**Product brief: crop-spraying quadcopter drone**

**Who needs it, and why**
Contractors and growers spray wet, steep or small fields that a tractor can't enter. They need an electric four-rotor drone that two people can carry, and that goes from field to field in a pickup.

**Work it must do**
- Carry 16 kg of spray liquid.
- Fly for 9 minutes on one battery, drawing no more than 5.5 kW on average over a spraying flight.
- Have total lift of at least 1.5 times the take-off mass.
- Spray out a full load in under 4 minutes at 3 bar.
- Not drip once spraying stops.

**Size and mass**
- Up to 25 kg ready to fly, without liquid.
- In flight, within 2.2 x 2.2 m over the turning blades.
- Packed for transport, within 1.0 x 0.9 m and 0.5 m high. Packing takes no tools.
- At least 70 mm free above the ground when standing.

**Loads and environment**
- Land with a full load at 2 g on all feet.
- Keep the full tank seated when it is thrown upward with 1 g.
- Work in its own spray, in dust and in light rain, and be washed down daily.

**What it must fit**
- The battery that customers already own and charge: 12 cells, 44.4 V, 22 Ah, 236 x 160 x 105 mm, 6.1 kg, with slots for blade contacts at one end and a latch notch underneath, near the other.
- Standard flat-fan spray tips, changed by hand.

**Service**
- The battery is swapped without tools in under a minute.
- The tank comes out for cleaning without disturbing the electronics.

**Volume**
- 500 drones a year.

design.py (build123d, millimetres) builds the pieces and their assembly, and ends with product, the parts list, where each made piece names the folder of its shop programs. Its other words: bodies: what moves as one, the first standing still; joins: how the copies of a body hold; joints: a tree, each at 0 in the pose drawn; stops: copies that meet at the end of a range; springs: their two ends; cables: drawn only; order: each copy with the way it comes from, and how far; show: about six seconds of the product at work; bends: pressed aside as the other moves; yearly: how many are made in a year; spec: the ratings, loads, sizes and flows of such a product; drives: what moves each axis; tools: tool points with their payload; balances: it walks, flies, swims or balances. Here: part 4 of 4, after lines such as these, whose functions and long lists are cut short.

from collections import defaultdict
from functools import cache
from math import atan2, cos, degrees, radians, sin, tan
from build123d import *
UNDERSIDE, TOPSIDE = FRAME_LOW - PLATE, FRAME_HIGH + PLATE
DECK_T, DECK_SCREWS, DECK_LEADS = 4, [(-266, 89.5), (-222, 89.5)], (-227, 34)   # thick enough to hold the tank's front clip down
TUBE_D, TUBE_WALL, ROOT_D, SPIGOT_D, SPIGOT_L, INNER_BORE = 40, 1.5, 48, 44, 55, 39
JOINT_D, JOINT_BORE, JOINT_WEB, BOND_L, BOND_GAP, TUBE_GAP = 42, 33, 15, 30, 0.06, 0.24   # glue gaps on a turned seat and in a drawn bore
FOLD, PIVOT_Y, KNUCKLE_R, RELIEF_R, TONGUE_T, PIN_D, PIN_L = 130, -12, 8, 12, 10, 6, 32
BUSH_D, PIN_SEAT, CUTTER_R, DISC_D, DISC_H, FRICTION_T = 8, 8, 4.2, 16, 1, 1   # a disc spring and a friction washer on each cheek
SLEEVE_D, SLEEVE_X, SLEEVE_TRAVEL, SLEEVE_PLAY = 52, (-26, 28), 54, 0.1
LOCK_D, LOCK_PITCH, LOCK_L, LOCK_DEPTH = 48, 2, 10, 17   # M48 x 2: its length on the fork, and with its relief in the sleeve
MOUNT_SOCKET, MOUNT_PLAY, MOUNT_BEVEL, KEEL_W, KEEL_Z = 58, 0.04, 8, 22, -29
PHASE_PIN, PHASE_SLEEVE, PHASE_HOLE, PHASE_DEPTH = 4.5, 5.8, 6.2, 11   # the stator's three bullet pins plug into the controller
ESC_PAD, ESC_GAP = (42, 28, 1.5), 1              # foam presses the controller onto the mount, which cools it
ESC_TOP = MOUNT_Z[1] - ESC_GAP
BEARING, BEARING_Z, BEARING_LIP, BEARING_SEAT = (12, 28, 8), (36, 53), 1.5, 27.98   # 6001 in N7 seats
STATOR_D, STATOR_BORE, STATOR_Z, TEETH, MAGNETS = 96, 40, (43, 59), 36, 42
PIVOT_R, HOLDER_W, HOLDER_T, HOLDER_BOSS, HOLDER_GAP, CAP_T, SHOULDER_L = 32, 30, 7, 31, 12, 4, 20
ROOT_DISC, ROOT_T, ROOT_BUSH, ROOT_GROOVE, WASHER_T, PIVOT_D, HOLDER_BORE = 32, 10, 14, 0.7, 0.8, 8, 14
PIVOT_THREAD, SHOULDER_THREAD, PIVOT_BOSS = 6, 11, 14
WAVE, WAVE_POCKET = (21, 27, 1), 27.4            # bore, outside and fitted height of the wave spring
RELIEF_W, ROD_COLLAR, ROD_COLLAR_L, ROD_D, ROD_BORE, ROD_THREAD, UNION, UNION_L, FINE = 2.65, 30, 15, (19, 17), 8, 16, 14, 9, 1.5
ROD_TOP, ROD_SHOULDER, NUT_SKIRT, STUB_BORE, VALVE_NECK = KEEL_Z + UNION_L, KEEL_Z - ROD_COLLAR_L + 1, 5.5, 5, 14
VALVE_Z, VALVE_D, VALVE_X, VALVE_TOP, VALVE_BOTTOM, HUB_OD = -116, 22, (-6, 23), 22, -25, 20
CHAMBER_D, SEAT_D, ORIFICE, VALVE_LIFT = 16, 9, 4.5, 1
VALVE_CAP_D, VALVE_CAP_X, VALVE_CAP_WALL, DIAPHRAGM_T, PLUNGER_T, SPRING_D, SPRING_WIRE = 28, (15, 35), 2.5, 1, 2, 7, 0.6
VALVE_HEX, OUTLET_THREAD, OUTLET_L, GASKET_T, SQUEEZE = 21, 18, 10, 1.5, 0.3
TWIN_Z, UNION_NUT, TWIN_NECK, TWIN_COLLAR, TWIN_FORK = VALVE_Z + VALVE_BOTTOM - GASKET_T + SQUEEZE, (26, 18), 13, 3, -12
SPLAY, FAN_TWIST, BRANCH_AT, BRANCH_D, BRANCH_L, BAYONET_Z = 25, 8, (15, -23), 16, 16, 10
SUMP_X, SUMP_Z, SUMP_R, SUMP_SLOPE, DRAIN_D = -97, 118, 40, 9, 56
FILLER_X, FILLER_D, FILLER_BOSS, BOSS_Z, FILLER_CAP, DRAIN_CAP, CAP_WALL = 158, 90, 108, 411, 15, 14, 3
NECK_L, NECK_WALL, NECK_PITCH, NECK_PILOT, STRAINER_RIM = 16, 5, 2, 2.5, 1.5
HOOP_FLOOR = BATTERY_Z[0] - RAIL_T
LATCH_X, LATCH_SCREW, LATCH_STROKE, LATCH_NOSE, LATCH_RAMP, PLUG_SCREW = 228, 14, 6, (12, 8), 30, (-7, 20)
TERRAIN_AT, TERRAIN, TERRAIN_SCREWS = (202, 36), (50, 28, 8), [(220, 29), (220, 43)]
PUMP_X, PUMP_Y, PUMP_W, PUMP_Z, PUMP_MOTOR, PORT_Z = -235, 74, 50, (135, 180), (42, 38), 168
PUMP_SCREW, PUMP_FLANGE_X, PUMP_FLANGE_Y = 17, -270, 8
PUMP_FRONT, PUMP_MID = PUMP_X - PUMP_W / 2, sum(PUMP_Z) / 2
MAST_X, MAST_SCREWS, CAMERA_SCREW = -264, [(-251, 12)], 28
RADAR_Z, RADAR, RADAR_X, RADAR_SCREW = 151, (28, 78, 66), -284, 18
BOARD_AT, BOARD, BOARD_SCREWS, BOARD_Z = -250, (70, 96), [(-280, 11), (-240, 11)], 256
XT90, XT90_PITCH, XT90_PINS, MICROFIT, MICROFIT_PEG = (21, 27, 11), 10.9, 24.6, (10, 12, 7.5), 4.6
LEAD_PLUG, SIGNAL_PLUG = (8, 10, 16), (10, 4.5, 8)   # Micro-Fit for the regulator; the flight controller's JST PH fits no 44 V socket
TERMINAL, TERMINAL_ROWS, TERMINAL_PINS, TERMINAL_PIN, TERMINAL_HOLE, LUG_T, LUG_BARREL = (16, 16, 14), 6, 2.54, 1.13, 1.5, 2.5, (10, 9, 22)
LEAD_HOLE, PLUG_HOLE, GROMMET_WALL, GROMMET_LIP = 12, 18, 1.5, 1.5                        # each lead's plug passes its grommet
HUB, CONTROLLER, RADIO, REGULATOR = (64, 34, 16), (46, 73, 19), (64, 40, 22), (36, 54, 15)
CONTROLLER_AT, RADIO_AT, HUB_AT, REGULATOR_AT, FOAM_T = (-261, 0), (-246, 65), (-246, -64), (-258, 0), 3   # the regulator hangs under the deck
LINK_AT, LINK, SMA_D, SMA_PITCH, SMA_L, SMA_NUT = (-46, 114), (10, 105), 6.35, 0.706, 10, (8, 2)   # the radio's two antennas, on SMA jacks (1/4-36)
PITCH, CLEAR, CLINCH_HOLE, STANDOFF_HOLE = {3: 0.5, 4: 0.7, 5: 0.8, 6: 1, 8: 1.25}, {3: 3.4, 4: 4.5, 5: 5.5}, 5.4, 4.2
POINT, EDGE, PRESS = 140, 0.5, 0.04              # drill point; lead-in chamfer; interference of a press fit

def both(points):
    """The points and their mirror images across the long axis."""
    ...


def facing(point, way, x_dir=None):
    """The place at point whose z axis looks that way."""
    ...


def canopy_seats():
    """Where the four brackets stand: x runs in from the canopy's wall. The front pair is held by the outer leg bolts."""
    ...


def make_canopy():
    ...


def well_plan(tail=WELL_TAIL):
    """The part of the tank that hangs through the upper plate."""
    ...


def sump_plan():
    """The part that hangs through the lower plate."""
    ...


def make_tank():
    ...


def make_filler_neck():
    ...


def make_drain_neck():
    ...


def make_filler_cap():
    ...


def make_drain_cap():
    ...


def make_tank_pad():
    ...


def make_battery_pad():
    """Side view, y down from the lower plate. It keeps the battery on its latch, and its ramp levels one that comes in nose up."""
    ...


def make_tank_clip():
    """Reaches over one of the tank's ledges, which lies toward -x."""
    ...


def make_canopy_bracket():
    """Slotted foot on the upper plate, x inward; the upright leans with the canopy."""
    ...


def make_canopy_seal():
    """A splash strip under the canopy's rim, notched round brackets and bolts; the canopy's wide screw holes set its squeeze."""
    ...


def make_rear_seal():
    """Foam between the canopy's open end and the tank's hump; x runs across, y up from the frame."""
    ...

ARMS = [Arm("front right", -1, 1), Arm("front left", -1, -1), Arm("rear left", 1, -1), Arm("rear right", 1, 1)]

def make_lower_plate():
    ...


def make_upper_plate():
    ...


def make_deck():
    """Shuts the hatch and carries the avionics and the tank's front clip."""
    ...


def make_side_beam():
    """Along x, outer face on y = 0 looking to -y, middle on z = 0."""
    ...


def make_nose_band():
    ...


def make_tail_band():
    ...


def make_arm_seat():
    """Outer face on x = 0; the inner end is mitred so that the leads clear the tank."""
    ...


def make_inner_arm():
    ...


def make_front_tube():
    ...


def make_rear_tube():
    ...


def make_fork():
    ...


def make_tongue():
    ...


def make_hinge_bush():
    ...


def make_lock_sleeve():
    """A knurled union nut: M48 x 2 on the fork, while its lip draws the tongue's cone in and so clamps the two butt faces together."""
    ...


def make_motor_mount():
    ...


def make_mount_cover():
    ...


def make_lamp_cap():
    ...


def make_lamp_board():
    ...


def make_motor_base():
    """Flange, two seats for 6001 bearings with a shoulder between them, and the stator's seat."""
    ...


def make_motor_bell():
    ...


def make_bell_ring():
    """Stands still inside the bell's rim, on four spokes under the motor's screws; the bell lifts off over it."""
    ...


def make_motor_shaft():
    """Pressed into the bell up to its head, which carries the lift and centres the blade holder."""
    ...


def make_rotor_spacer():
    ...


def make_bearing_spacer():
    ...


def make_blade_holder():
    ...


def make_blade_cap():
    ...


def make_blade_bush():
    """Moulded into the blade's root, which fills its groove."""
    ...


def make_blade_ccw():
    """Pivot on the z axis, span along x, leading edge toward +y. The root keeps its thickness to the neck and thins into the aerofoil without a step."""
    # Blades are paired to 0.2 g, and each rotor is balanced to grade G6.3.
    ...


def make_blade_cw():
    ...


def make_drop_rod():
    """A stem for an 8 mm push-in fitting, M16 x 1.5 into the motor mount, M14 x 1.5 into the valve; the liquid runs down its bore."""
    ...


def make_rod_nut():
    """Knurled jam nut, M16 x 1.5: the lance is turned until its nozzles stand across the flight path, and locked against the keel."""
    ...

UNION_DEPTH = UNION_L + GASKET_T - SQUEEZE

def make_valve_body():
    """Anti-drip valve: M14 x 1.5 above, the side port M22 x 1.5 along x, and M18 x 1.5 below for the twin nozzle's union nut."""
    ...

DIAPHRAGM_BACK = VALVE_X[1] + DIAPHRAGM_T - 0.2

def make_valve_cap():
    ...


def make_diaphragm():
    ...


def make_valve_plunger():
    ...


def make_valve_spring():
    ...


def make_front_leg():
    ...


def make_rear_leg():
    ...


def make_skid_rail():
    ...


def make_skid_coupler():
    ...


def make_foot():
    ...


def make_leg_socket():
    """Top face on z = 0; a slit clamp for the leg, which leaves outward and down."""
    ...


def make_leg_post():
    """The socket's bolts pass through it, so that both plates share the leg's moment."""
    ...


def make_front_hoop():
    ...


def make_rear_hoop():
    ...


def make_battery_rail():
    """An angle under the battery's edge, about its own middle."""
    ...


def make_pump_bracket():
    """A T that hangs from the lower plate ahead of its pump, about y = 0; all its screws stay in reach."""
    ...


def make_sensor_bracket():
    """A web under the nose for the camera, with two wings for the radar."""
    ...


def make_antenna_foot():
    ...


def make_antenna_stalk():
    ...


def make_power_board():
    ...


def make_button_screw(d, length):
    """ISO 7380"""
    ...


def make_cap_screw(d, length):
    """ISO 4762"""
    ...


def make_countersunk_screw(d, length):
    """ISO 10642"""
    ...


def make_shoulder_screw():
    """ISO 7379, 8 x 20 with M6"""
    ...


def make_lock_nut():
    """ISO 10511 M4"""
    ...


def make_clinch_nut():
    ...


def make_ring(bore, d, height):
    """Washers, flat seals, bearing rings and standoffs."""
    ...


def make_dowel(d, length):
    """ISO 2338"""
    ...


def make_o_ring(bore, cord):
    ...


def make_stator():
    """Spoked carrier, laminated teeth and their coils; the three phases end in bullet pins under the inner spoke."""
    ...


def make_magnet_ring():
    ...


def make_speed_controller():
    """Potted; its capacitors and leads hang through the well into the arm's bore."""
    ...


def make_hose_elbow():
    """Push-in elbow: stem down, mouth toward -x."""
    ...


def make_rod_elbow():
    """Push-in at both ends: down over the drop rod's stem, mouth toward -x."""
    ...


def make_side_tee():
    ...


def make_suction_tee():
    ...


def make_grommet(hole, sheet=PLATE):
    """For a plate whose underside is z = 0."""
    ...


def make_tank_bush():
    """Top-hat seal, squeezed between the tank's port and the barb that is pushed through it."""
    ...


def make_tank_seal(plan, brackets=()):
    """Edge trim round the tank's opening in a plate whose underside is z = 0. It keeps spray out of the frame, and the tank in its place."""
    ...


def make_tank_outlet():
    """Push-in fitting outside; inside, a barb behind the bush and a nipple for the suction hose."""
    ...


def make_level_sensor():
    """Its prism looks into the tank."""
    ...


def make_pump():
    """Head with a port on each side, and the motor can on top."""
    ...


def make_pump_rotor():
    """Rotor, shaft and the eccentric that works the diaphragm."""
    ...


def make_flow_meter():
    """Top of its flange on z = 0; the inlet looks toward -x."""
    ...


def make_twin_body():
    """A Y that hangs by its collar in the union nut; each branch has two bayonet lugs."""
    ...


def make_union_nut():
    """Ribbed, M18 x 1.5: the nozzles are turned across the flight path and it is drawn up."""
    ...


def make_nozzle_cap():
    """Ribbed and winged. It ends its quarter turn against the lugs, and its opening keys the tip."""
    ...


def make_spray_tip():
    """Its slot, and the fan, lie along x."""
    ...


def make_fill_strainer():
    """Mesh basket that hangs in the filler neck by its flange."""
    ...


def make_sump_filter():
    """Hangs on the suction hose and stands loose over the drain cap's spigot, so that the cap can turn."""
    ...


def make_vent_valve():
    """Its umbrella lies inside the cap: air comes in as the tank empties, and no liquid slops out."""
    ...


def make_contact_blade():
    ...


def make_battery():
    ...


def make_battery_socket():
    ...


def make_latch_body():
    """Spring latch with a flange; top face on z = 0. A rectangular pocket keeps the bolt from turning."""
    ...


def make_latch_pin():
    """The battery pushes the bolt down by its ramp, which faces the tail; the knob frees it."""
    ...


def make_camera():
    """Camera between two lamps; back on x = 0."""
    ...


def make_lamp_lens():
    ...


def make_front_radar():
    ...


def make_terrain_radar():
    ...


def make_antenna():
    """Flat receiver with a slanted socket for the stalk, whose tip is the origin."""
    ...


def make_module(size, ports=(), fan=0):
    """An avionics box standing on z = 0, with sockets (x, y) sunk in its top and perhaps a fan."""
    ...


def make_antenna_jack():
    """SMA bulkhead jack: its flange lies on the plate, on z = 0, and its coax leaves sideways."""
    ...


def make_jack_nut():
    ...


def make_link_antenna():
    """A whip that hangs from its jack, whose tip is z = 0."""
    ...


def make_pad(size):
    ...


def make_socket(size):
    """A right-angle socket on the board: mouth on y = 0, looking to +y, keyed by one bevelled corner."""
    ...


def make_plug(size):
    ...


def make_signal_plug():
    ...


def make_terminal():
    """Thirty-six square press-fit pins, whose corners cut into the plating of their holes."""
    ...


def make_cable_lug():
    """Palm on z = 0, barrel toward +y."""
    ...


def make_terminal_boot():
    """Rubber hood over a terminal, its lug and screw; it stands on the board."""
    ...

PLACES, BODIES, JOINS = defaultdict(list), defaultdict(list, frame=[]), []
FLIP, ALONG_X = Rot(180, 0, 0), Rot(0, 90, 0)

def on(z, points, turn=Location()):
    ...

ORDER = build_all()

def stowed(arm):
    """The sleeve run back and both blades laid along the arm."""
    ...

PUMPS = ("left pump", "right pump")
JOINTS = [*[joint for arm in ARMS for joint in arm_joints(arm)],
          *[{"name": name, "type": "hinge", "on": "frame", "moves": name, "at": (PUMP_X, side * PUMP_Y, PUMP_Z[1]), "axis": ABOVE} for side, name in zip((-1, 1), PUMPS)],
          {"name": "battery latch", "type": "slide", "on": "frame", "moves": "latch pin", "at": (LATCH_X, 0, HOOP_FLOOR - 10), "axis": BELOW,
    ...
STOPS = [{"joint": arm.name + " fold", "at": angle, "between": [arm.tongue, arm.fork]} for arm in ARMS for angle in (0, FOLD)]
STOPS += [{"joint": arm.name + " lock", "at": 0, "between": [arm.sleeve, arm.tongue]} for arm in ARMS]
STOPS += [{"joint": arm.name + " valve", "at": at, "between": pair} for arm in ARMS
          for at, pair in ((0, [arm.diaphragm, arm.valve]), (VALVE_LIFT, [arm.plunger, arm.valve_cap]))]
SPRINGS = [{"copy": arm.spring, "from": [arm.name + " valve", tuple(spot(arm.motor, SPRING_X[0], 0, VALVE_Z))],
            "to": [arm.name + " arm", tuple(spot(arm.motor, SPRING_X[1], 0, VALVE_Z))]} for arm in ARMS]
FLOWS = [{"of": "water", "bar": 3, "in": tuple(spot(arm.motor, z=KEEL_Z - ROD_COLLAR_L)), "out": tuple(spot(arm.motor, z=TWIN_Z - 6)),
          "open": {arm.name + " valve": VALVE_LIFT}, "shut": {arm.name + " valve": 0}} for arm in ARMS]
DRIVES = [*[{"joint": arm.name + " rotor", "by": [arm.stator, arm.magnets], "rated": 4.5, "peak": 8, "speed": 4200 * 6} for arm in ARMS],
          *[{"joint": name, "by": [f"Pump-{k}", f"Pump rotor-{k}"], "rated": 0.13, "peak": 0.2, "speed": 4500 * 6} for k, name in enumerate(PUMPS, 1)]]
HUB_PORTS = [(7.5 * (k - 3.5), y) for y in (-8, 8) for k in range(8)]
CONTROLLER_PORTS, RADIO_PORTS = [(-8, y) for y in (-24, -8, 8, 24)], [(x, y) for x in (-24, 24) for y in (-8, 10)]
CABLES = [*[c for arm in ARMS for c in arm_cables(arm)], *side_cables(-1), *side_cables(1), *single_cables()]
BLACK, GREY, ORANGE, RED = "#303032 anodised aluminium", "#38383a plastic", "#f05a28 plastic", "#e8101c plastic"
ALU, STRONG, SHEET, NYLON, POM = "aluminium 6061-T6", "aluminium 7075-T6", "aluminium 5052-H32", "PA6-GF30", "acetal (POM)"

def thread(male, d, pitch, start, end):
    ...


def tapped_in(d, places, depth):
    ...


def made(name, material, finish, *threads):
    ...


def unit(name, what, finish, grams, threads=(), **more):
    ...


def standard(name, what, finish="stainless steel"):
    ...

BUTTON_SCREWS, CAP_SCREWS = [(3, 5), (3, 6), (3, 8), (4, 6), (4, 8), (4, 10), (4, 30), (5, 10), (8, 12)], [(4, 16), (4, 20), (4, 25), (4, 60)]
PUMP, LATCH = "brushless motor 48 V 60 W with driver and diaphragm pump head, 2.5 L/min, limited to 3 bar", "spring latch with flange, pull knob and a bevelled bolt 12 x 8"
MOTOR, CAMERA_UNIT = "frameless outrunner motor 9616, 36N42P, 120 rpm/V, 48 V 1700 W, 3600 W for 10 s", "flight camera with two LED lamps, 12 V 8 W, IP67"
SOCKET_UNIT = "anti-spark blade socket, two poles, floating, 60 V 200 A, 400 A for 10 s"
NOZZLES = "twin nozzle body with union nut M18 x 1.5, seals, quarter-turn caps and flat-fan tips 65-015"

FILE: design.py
PIECES = {
    **made("Lower plate", ALU, BLACK), **made("Upper plate", ALU, BLACK), **made("Deck", ALU, BLACK), **made("Side beam", ALU, BLACK),
    **made("Nose band", NYLON, GREY), **made("Tail band", NYLON, GREY), **made("Arm seat", ALU, BLACK), **made("Inner arm", ALU, BLACK),
    **made("Fork", ALU, BLACK, thread(True, LOCK_D, LOCK_PITCH, (SLEEVE_X[0] + LOCK_L, 0, 0), (SLEEVE_X[0], 0, 0))),
    **made("Hinge bush", POM, "white plastic"), **made("Front tube", ALU, BLACK), **made("Rear tube", ALU, BLACK),
    **made("Tongue", ALU, BLACK), **made("Lock sleeve", ALU, BLACK, thread(False, LOCK_D, LOCK_PITCH, (SLEEVE_X[0], 0, 0), (SLEEVE_X[0] + LOCK_DEPTH, 0, 0))),
    **made("Motor mount", ALU, BLACK, thread(False, ROD_THREAD, FINE, (0, 0, KEEL_Z), (0, 0, KEEL_Z + UNION_L))),
    **made("Mount cover", SHEET, BLACK), **made("Lamp cap", "PC", "#b4b4b4 plastic"), **made("Lamp board", "FR4", "white plastic"),
    **made("Motor base", ALU, BLACK), **made("Motor bell", ALU, "#464646 anodised aluminium"), **made("Bell ring", SHEET, "#d8562a anodised aluminium"),
    **made("Motor shaft", "stainless steel 303", "stainless steel"), **made("Rotor spacer", "stainless steel 303", "stainless steel"),
    **made("Bearing spacer", "stainless steel 303", "stainless steel"),
    **made("Blade holder", ALU, BLACK), **made("Blade cap", ALU, BLACK), **made("Blade CCW", NYLON, GREY), **made("Blade CW", NYLON, GREY),
    **made("Blade bush", "phosphor bronze", "bronze"),
    **made("Drop rod", ALU, BLACK, thread(True, ROD_THREAD, FINE, (0, 0, ROD_TOP), (0, 0, ROD_SHOULDER + RELIEF_W)),
           thread(True, UNION, FINE, (0, 0, VALVE_Z + VALVE_TOP - UNION_L), (0, 0, VALVE_Z + VALVE_TOP - RELIEF_W))),
    **made("Rod nut", ALU, BLACK, thread(False, ROD_THREAD, FINE, (0, 0, KEEL_Z), (0, 0, KEEL_Z - ROD_COLLAR_L + NUT_SKIRT))),
    **made("Valve body", "PP-GF30", GREY, thread(False, UNION, FINE, (0, 0, VALVE_TOP), (0, 0, VALVE_TOP - UNION_DEPTH)),
           thread(True, VALVE_D, FINE, (VALVE_X[1], 0, 0), (VALVE_CAP_X[0], 0, 0)),
           thread(True, OUTLET_THREAD, FINE, (0, 0, VALVE_BOTTOM), (0, 0, VALVE_BOTTOM + OUTLET_L - 1))),
    **made("Valve cap", "PP", GREY, thread(False, VALVE_D, FINE, (VALVE_CAP_X[0], 0, 0), (DIAPHRAGM_BACK, 0, 0))),
    **made("Diaphragm", "rubber FKM", "black rubber"), **made("Valve plunger", POM, "white plastic"), **made("Valve spring", "stainless steel 304", "stainless steel"),
    **made("Canopy", "ASA", ORANGE), **made("Canopy bracket", SHEET, BLACK), **made("Canopy seal", "rubber EPDM", "black rubber"), **made("Rear seal", "foam", "black rubber"),
    **made("Tank", "HDPE", ORANGE), **made("Filler neck", "HDPE", GREY, thread(True, FILLER_D, NECK_PITCH, (0, 0, 0), (0, 0, -NECK_L))),
    **made("Drain neck", "HDPE", "white plastic", thread(True, DRAIN_D, NECK_PITCH, (0, 0, 0), (0, 0, -NECK_L))),
    **made("Filler cap", "PP", GREY, thread(False, FILLER_D, NECK_PITCH, (0, 0, -FILLER_CAP), (0, 0, 0))),
    **made("Drain cap", "PP", "white plastic", thread(False, DRAIN_D, NECK_PITCH, (0, 0, -DRAIN_CAP), (0, 0, 0))),
    **made("Tank pad", "rubber EPDM", "black rubber"), **made("Tank clip", SHEET, BLACK), **made("Battery pad", "ABS", GREY),
    **made("Front leg", ALU, BLACK), **made("Rear leg", ALU, BLACK), **made("Skid rail", ALU, BLACK), **made("Skid coupler", ALU, BLACK),
    **made("Foot", "rubber EPDM", "black rubber"), **made("Leg socket", ALU, BLACK), **made("Leg post", ALU, BLACK),
    **made("Front hoop", SHEET, BLACK), **made("Rear hoop", SHEET, BLACK), **made("Battery rail", POM, "#8e8e90 plastic"), **made("Pump bracket", SHEET, BLACK),
    **made("Sensor bracket", SHEET, BLACK), **made("Antenna foot", ALU, BLACK), **made("Antenna stalk", STRONG, BLACK), **made("Power board", "FR4", "green plastic"),
    **unit("Stator", MOTOR, "copper", 420), **unit("Magnet ring", MOTOR, "steel", 150),
    **unit("Phase sleeve", "insulating sleeve 4.5 x 5.8 x 11", "black rubber", 0.1, material="silicone"),
    **standard("Bearing outer ring", "BEARING 6001"), **standard("Bearing inner ring", "BEARING 6001"),
    **unit("Speed controller", "sensorless field-oriented speed controller 52 V 80 A, 100 A for 10 s, potted, with three 4.5 mm bullet sockets", "black plastic", 75),
    **unit("Pump", PUMP, "black plastic", 260, tapped_in(4, [facing((sx * PUMP_W / 2, sy * PUMP_SCREW, PUMP_MID), (sx, 0, 0)) for sx in (-1, 1) for sy in (-1, 1)], 8)),
    **unit("Pump rotor", PUMP, "steel", 70),
    **unit("Flow meter", "turbine flow meter 5 V, 0.3 to 5 L/min, push-in 8 mm", "#55504e plastic", 35),
    **unit("Rod elbow", "push-in union elbow 8 mm", "black plastic", 8), **unit("Pressure pad", "self-adhesive foam pad 42 x 28 x 1.5", "black rubber", 0.3, material="foam"),
    **unit("Hose elbow", "push-in stem elbow 8 mm", "black plastic", 7), **unit("Side tee", "push-in stem tee 8 mm", "black plastic", 10),
    **unit("Suction tee", "push-in tee 8 mm with two stems", "#2a3470 plastic", 16), **unit("Tank outlet", "push-in tank outlet 8 mm with barb", "white plastic", 6),
    **unit("Twin body", NOZZLES, GREY, 11, material="PP"), **unit("Nozzle cap", NOZZLES, RED, 8, material=POM), **unit("Spray tip", NOZZLES, RED, 1, material=POM),
    **unit("Union nut", NOZZLES, GREY, 4, [thread(False, OUTLET_THREAD, FINE, (0, 0, UNION_NUT[1] - TWIN_COLLAR - 4), (0, 0, 0))], material="PP"),
    **unit("Union seal", "flat seal 14 x 8 x 1.5", "black rubber", 0.2, material="rubber EPDM"), **unit("Tip seal", NOZZLES, "black rubber", 0.3, material="rubber EPDM"),
    **unit("Filler seal", "flat seal 90 x 74 x 1.5", "black rubber", 2.5, material="rubber EPDM"), **unit("Drain seal", "flat seal 56 x 44 x 1.5", "black rubber", 1.5, material="rubber EPDM"),
    **unit("Fill strainer", "tank basket strainer 70 mm, 30 mesh", "white plastic", 18), **unit("Sump filter", "suction filter 26 mm, 50 mesh", "white plastic", 5),
    **unit("Vent valve", "umbrella vent valve 4 mm", "black rubber", 0.3, material="silicone"),
    **unit("Level sensor", "optical liquid level switch 5 V", "black plastic", 8),
    **unit("Tank bush", "top-hat tank grommet 10 x 14", "black rubber", 1, material="rubber EPDM"),
    **unit("Grommet", "cable grommet 9 x 12, for 2 mm sheet", "black rubber", 0.6, material="rubber EPDM"),
    **unit("Plug grommet", "cable grommet 15 x 18, for 2 mm sheet", "black rubber", 1, material="rubber EPDM"),
    **unit("Deck grommet", "cable grommet 15 x 18, for 4 mm sheet", "black rubber", 1.2, material="rubber EPDM"),
    **unit("Lower tank seal", "sealing edge trim for 2 mm sheet, 730 long", "black rubber", 18, material="rubber EPDM"),
    **unit("Upper tank seal", "sealing edge trim for 2 mm sheet, 1130 long", "black rubber", 29, material="rubber EPDM"),
    **unit("Battery", "smart lithium battery 12S 44.4 V 22 Ah 25 C in a hard case, with fuse, protection board and thermistor", "#8e8e90 plastic", 6100),
    **unit("Battery socket", SOCKET_UNIT, "black plastic", 51, tapped_in(4, on(HOOP_FLOOR, both([PLUG_SCREW]), FLIP), 8)),
    **unit("Contact blade", SOCKET_UNIT, "copper", 6, material="copper"),
    **unit("Latch body", LATCH, "black plastic", 22, tapped_in(4, on(0, both([(0, LATCH_SCREW)])), 6)), **unit("Latch pin", LATCH, "black plastic", 9),
    **unit("Camera", CAMERA_UNIT, "black plastic", 85, tapped_in(3, [facing((0, s * CAMERA_SCREW, 0), (1, 0, 0)) for s in (-1, 1)], 7)),
    **unit("Lamp lens", CAMERA_UNIT, "#f4e8dc plastic", 1),
    **unit("Front radar", "obstacle radar 24 GHz, 12 V 2 W, IP67", GREY, 110,
           tapped_in(3, [facing((0, s * RADAR[1] / 2, k * RADAR_SCREW), (0, s, 0)) for s in (-1, 1) for k in (-1, 1)], 7)),
    **unit("Terrain radar", "terrain radar 60 GHz, 12 V 1 W, IP67", "#8e8e90 plastic", 30,
           tapped_in(3, on(0, [(x - TERRAIN_AT[0], y - TERRAIN_AT[1]) for x, y in TERRAIN_SCREWS]), 7)),
    **unit("Antenna", "satellite receiver with compass, 5 V 0.3 W", "black plastic", 28),
    **unit("Flight controller", "flight controller with gyroscopes, accelerometers and barometer, 5 V 3 W", "#505458 plastic", 87),
    **unit("Controller foam", "self-adhesive damping foam pad", "black rubber", 2, material="foam"),
    **unit("Bus hub", "CAN bus hub with 16 ports, 12 V", "black plastic", 45), **unit("Radio unit", "radio and video link with fan, 12 V 8 W", "black plastic", 74),
    **unit("Link antenna", "whip antenna 2.4 GHz with SMA plug", "black plastic", 9, [thread(False, SMA_D, SMA_PITCH, (0, 0, 5), (0, 0, 0))]),
    **unit("Antenna jack", "SMA bulkhead jack with coax", "brass", 4, [thread(True, SMA_D, SMA_PITCH, (0, 0, -SMA_L), (0, 0, 0))]),
    **unit("Jack nut", "SMA panel nut 1/4-36", "brass", 0.4, [thread(False, SMA_D, SMA_PITCH, (0, 0, 0), (0, 0, SMA_NUT[1]))], material="brass"),
    **unit("Regulator", "step-down regulator 52 V to 12 V 5 A and 5 V 3 A", "black plastic", 44),
    **unit("Power socket", "XT90PW-M board socket 40 A, 90 A peak", "yellow plastic", 9), **unit("Power plug", "XT90 plug 40 A, 90 A peak", "yellow plastic", 8),
    **unit("Pump socket", "Micro-Fit 4-pole board socket 5 A", "black plastic", 1), **unit("Pump plug", "Micro-Fit 4-pole plug 5 A", "black plastic", 1),
    **unit("Board lead plug", "Micro-Fit 4-pole upright header with its plug, 5 A", "black plastic", 2),
    **unit("Signal plug", "JST PH 4-pole upright header with its plug, 2 A", "white plastic", 0.5),
    **unit("Battery terminal", "press-fit board terminal M8, 36 pins, 350 A", "brass", 26, tapped_in(8, [Pos(0, 0, TERMINAL[2])], TERMINAL[2] - 1)),
    **unit("Cable lug", "tube cable lug 16 mm2 M8", "copper", 10), **unit("Terminal boot", "insulating terminal boot for M8", "black rubber", 4, material="silicone"),
    **unit("Shoulder screw", "shoulder screw ISO 7379 8 x 20, M6", "blackened steel", 15,
           [thread(True, PIVOT_THREAD, PITCH[PIVOT_THREAD], (0, 0, -SHOULDER_L), (0, 0, -SHOULDER_L - SHOULDER_THREAD))], material="bolt steel 23MnB4"),
    **unit("Shaft washer", "large washer ISO 7093 M5", "stainless steel", 1.5, material="stainless steel 304"),
    **unit("Wave washer", "wave spring 27 x 21, free height 3, 100 N/mm", "stainless steel", 0.8, material="stainless spring steel 301"),
    **unit("Disc spring", "disc spring DIN 2093 A 16, 16 x 8.2 x 0.9, free height 1.25", "stainless steel", 1, material="stainless spring steel 301"),
    **unit("Friction washer", "friction washer 16 x 8.2 x 1", "bronze", 1.3, material="phosphor bronze"),
    **unit("Blade washer", "thrust washer 30 x 8.4 x 0.8", "black plastic", 0.7, material=POM), **standard("Sleeve ring", "ORING 41x2", "black rubber"),
    **standard("Hinge pin", f"ISO2338 {PIN_D}x{PIN_L}"), **standard("Cross pin", f"ISO2338 4x{TUBE_D}"),
    **standard("Lock nut M4", "ISO10511 M4"), **standard("Clinch nut M4", "CLINCH M4"), **standard("Board standoff", "STANDOFF M3x8"),
    **standard("Countersunk screw M4x8", "ISO10642 M4x8"),
    **{f"Button screw M{d}x{n}": {"bought": f"ISO7380 M{d}x{n}", "finish": "stainless steel"} for d, n in BUTTON_SCREWS},
    **{f"Cap screw M{d}x{n}": {"bought": f"ISO4762 M{d}x{n}", "finish": "stainless steel"} for d, n in CAP_SCREWS},
}


def copies(piece, shape):
    return [place * shape for place in PLACES[piece]]


if __name__ == "__main__":
    assembly = Compound(children=[
        *copies("Lower plate", make_lower_plate()),  # Lower plate
        *copies("Upper plate", make_upper_plate()),  # Upper plate
        *copies("Deck", make_deck()),  # Deck
        *copies("Side beam", make_side_beam()),  # Side beam
        *copies("Nose band", make_nose_band()),  # Nose band
        *copies("Tail band", make_tail_band()),  # Tail band
        *copies("Arm seat", make_arm_seat()),  # Arm seat
        *copies("Inner arm", make_inner_arm()),  # Inner arm
        *copies("Fork", make_fork()),  # Fork
        *copies("Hinge bush", make_hinge_bush()),  # Hinge bush
        *copies("Front tube", make_front_tube()),  # Front tube
        *copies("Rear tube", make_rear_tube()),  # Rear tube
        *copies("Tongue", make_tongue()),  # Tongue
        *copies("Lock sleeve", make_lock_sleeve()),  # Lock sleeve
        *copies("Motor mount", make_motor_mount()),  # Motor mount
        *copies("Mount cover", make_mount_cover()),  # Mount cover
        *copies("Lamp cap", make_lamp_cap()),  # Lamp cap
        *copies("Lamp board", make_lamp_board()),  # Lamp board
        *copies("Motor base", make_motor_base()),  # Motor base
        *copies("Motor bell", make_motor_bell()),  # Motor bell
        *copies("Bell ring", make_bell_ring()),  # Bell ring
        *copies("Motor shaft", make_motor_shaft()),  # Motor shaft
        *copies("Rotor spacer", make_rotor_spacer()),  # Rotor spacer
        *copies("Bearing spacer", make_bearing_spacer()),  # Bearing spacer
        *copies("Blade holder", make_blade_holder()),  # Blade holder
        *copies("Blade cap", make_blade_cap()),  # Blade cap
        *copies("Blade CCW", make_blade_ccw()),  # Blade CCW
        *copies("Blade CW", make_blade_cw()),  # Blade CW
        *copies("Blade bush", make_blade_bush()),  # Blade bush
        *copies("Drop rod", make_drop_rod()),  # Drop rod
        *copies("Rod nut", make_rod_nut()),  # Rod nut
        *copies("Valve body", make_valve_body()),  # Valve body
        *copies("Valve cap", make_valve_cap()),  # Valve cap
        *copies("Diaphragm", make_diaphragm()),  # Diaphragm
        *copies("Valve plunger", make_valve_plunger()),  # Valve plunger
        *copies("Valve spring", make_valve_spring()),  # Valve spring
        *copies("Canopy", make_canopy()),  # Canopy
        *copies("Canopy bracket", make_canopy_bracket()),  # Canopy bracket
        *copies("Canopy seal", make_canopy_seal()),  # Canopy seal
        *copies("Rear seal", make_rear_seal()),  # Rear seal
        *copies("Tank", make_tank()),  # Tank
        *copies("Filler neck", make_filler_neck()),  # Filler neck
        *copies("Drain neck", make_drain_neck()),  # Drain neck
        *copies("Filler cap", make_filler_cap()),  # Filler cap
        *copies("Drain cap", make_drain_cap()),  # Drain cap
        *copies("Tank pad", make_tank_pad()),  # Tank pad
        *copies("Tank clip", make_tank_clip()),  # Tank clip
        *copies("Battery pad", make_battery_pad()),  # Battery pad
        *copies("Front leg", make_front_leg()),  # Front leg
        *copies("Rear leg", make_rear_leg()),  # Rear leg
        *copies("Skid rail", make_skid_rail()),  # Skid rail
        *copies("Skid coupler", make_skid_coupler()),  # Skid coupler
        *copies("Foot", make_foot()),  # Foot
        *copies("Leg socket", make_leg_socket()),  # Leg socket
        *copies("Leg post", make_leg_post()),  # Leg post
        *copies("Front hoop", make_front_hoop()),  # Front hoop
        *copies("Rear hoop", make_rear_hoop()),  # Rear hoop
        *copies("Battery rail", make_battery_rail()),  # Battery rail
        *copies("Pump bracket", make_pump_bracket()),  # Pump bracket
        *copies("Sensor bracket", make_sensor_bracket()),  # Sensor bracket
        *copies("Antenna foot", make_antenna_foot()),  # Antenna foot
        *copies("Antenna stalk", make_antenna_stalk()),  # Antenna stalk
        *copies("Power board", make_power_board()),  # Power board
        *copies("Stator", make_stator()),  # Stator
        *copies("Magnet ring", make_magnet_ring()),  # Magnet ring
        *copies("Phase sleeve", make_ring(PHASE_PIN - PRESS, PHASE_SLEEVE, STATOR_Z[0] - 3 - ESC_TOP)),  # Phase sleeve
        *copies("Bearing outer ring", make_ring(17.6, *BEARING[1:])),  # Bearing outer ring
        *copies("Bearing inner ring", make_ring(BEARING[0], 17, BEARING[2])),  # Bearing inner ring
        *copies("Speed controller", make_speed_controller()),  # Speed controller
        *copies("Pump", make_pump()),  # Pump
        *copies("Pump rotor", make_pump_rotor()),  # Pump rotor
        *copies("Flow meter", make_flow_meter()),  # Flow meter
        *copies("Rod elbow", make_rod_elbow()),  # Rod elbow
        *copies("Pressure pad", make_pad(ESC_PAD)),  # Pressure pad
        *copies("Hose elbow", make_hose_elbow()),  # Hose elbow
        *copies("Side tee", make_side_tee()),  # Side tee
        *copies("Suction tee", make_suction_tee()),  # Suction tee
        *copies("Tank outlet", make_tank_outlet()),  # Tank outlet
        *copies("Twin body", make_twin_body()),  # Twin body
        *copies("Union nut", make_union_nut()),  # Union nut
        *copies("Nozzle cap", make_nozzle_cap()),  # Nozzle cap
        *copies("Spray tip", make_spray_tip()),  # Spray tip
        *copies("Union seal", make_ring(8, UNION - 0.2, GASKET_T)),  # Union seal
        *copies("Tip seal", make_ring(8, BRANCH_D, GASKET_T)),  # Tip seal
        *copies("Filler seal", make_ring(FILLER_D - 16, FILLER_D + 0.2, GASKET_T)),  # Filler seal
        *copies("Drain seal", make_ring(DRAIN_D - 12, DRAIN_D - 0.2, GASKET_T)),  # Drain seal
        *copies("Fill strainer", make_fill_strainer()),  # Fill strainer
        *copies("Sump filter", make_sump_filter()),  # Sump filter
        *copies("Vent valve", make_vent_valve()),  # Vent valve
        *copies("Level sensor", make_level_sensor()),  # Level sensor
        *copies("Tank bush", make_tank_bush()),  # Tank bush
        *copies("Grommet", make_grommet(LEAD_HOLE)),  # Grommet
        *copies("Plug grommet", make_grommet(PLUG_HOLE)),  # Plug grommet
        *copies("Deck grommet", make_grommet(PLUG_HOLE, DECK_T)),  # Deck grommet
        *copies("Lower tank seal", make_tank_seal(sump_plan())),  # Lower tank seal
        *copies("Upper tank seal", make_tank_seal(well_plan(), canopy_seats()[2:])),  # Upper tank seal
        *copies("Battery", make_battery()),  # Battery
        *copies("Battery socket", make_battery_socket()),  # Battery socket
        *copies("Contact blade", make_contact_blade()),  # Contact blade
        *copies("Latch body", make_latch_body()),  # Latch body
        *copies("Latch pin", make_latch_pin()),  # Latch pin
        *copies("Camera", make_camera()),  # Camera
        *copies("Lamp lens", make_lamp_lens()),  # Lamp lens
        *copies("Front radar", make_front_radar()),  # Front radar
        *copies("Terrain radar", make_terrain_radar()),  # Terrain radar
        *copies("Antenna", make_antenna()),  # Antenna
        *copies("Flight controller", make_module(CONTROLLER, CONTROLLER_PORTS)),  # Flight controller
        *copies("Controller foam", make_pad((*CONTROLLER[:2], FOAM_T))),  # Controller foam
        *copies("Bus hub", make_module(HUB, HUB_PORTS)),  # Bus hub
        *copies("Radio unit", make_module(RADIO, RADIO_PORTS, 30)),  # Radio unit

        *copies("Link antenna", make_link_antenna()),  # Link antenna
        *copies("Antenna jack", make_antenna_jack()),  # Antenna jack
        *copies("Jack nut", make_jack_nut()),  # Jack nut
        *copies("Regulator", make_module(REGULATOR)),  # Regulator
        *copies("Power socket", make_socket(XT90)),  # Power socket
        *copies("Power plug", make_plug(XT90)),  # Power plug
        *copies("Pump socket", make_socket(MICROFIT)),  # Pump socket
        *copies("Pump plug", make_plug(MICROFIT)),  # Pump plug
        *copies("Board lead plug", make_module(LEAD_PLUG)),  # Board lead plug
        *copies("Signal plug", make_signal_plug()),  # Signal plug
        *copies("Battery terminal", make_terminal()),  # Battery terminal
        *copies("Cable lug", make_cable_lug()),  # Cable lug
        *copies("Terminal boot", make_terminal_boot()),  # Terminal boot
        *copies("Shoulder screw", make_shoulder_screw()),  # Shoulder screw
        *copies("Shaft washer", make_ring(5.3, 15, 1.2)),  # Shaft washer
        *copies("Wave washer", make_ring(*WAVE)),  # Wave washer
        *copies("Disc spring", make_ring(BUSH_D + 0.2, DISC_D, DISC_H)),  # Disc spring
        *copies("Friction washer", make_ring(BUSH_D + 0.2, DISC_D, FRICTION_T)),  # Friction washer
        *copies("Blade washer", make_ring(PIVOT_D + 0.4, HOLDER_W, WASHER_T)),  # Blade washer
        *copies("Sleeve ring", make_o_ring(JOINT_D - 1, 2)),  # Sleeve ring
        *copies("Hinge pin", make_dowel(PIN_D, PIN_L)),  # Hinge pin
        *copies("Cross pin", make_dowel(4, TUBE_D)),  # Cross pin
        *copies("Lock nut M4", make_lock_nut()),  # Lock nut M4
        *copies("Clinch nut M4", make_clinch_nut()),  # Clinch nut M4
        *copies("Board standoff", make_ring(3, STANDOFF_HOLE, BOARD_Z - UNDERSIDE)),  # Board standoff
        *copies("Countersunk screw M4x8", make_countersunk_screw(4, 8)),  # Countersunk screw M4x8
        *copies("Button screw M3x5", make_button_screw(3, 5)),  # Button screw M3x5
        *copies("Button screw M3x6", make_button_screw(3, 6)),  # Button screw M3x6
        *copies("Button screw M3x8", make_button_screw(3, 8)),  # Button screw M3x8
        *copies("Button screw M4x6", make_button_screw(4, 6)),  # Button screw M4x6
        *copies("Button screw M4x8", make_button_screw(4, 8)),  # Button screw M4x8
        *copies("Button screw M4x10", make_button_screw(4, 10)),  # Button screw M4x10
        *copies("Button screw M4x30", make_button_screw(4, 30)),  # Button screw M4x30
        *copies("Button screw M5x10", make_button_screw(5, 10)),  # Button screw M5x10
        *copies("Button screw M8x12", make_button_screw(8, 12)),  # Button screw M8x12
        *copies("Cap screw M4x16", make_cap_screw(4, 16)),  # Cap screw M4x16
        *copies("Cap screw M4x20", make_cap_screw(4, 20)),  # Cap screw M4x20
        *copies("Cap screw M4x25", make_cap_screw(4, 25)),  # Cap screw M4x25
        *copies("Cap screw M4x60", make_cap_screw(4, 60)),  # Cap screw M4x60
    ])

FOLDED = {joint: value for arm in ARMS for joint, value in stowed(arm).items()}
product = {
    "name": "Crop-spraying quadcopter",
    "yearly": 500,
    "pieces": PIECES,
    "bodies": dict(BODIES),
    "joins": JOINS,
    "joints": JOINTS,
    "stops": STOPS,
    "springs": SPRINGS,
    "bends": [[arm.diaphragm, arm.valve_cap] for arm in ARMS],
    "drives": DRIVES,
    "tools": [{"on": "Tank-1", "at": (-20, 0, 270), "payload_kg": 16}],       # a full tank of water
    "balances": True,
    "cables": CABLES,
    "order": ORDER,
    "show": [{"move": FOLDED, "seconds": 0.7}, {"move": {arm.name + " fold": FOLD for arm in ARMS}, "seconds": 1},
             {"move": {arm.name + " fold": 0 for arm in ARMS}, "seconds": 1}, {"move": dict.fromkeys(FOLDED, 0), "seconds": 0.7},
             {"light": True, "seconds": 0.2}, {"move": {arm.name + " valve": VALVE_LIFT for arm in ARMS}, "seconds": 0.1},
             {"move": {**{arm.name + " rotor": 2880 for arm in ARMS}, **dict.fromkeys(PUMPS, 3600)}, "seconds": 3, "steady": True}],
    "spec": {"grams": 21900, "volts": 44.4, "watts": 5500, "run_hours": 0.15, "flows": FLOWS},
}
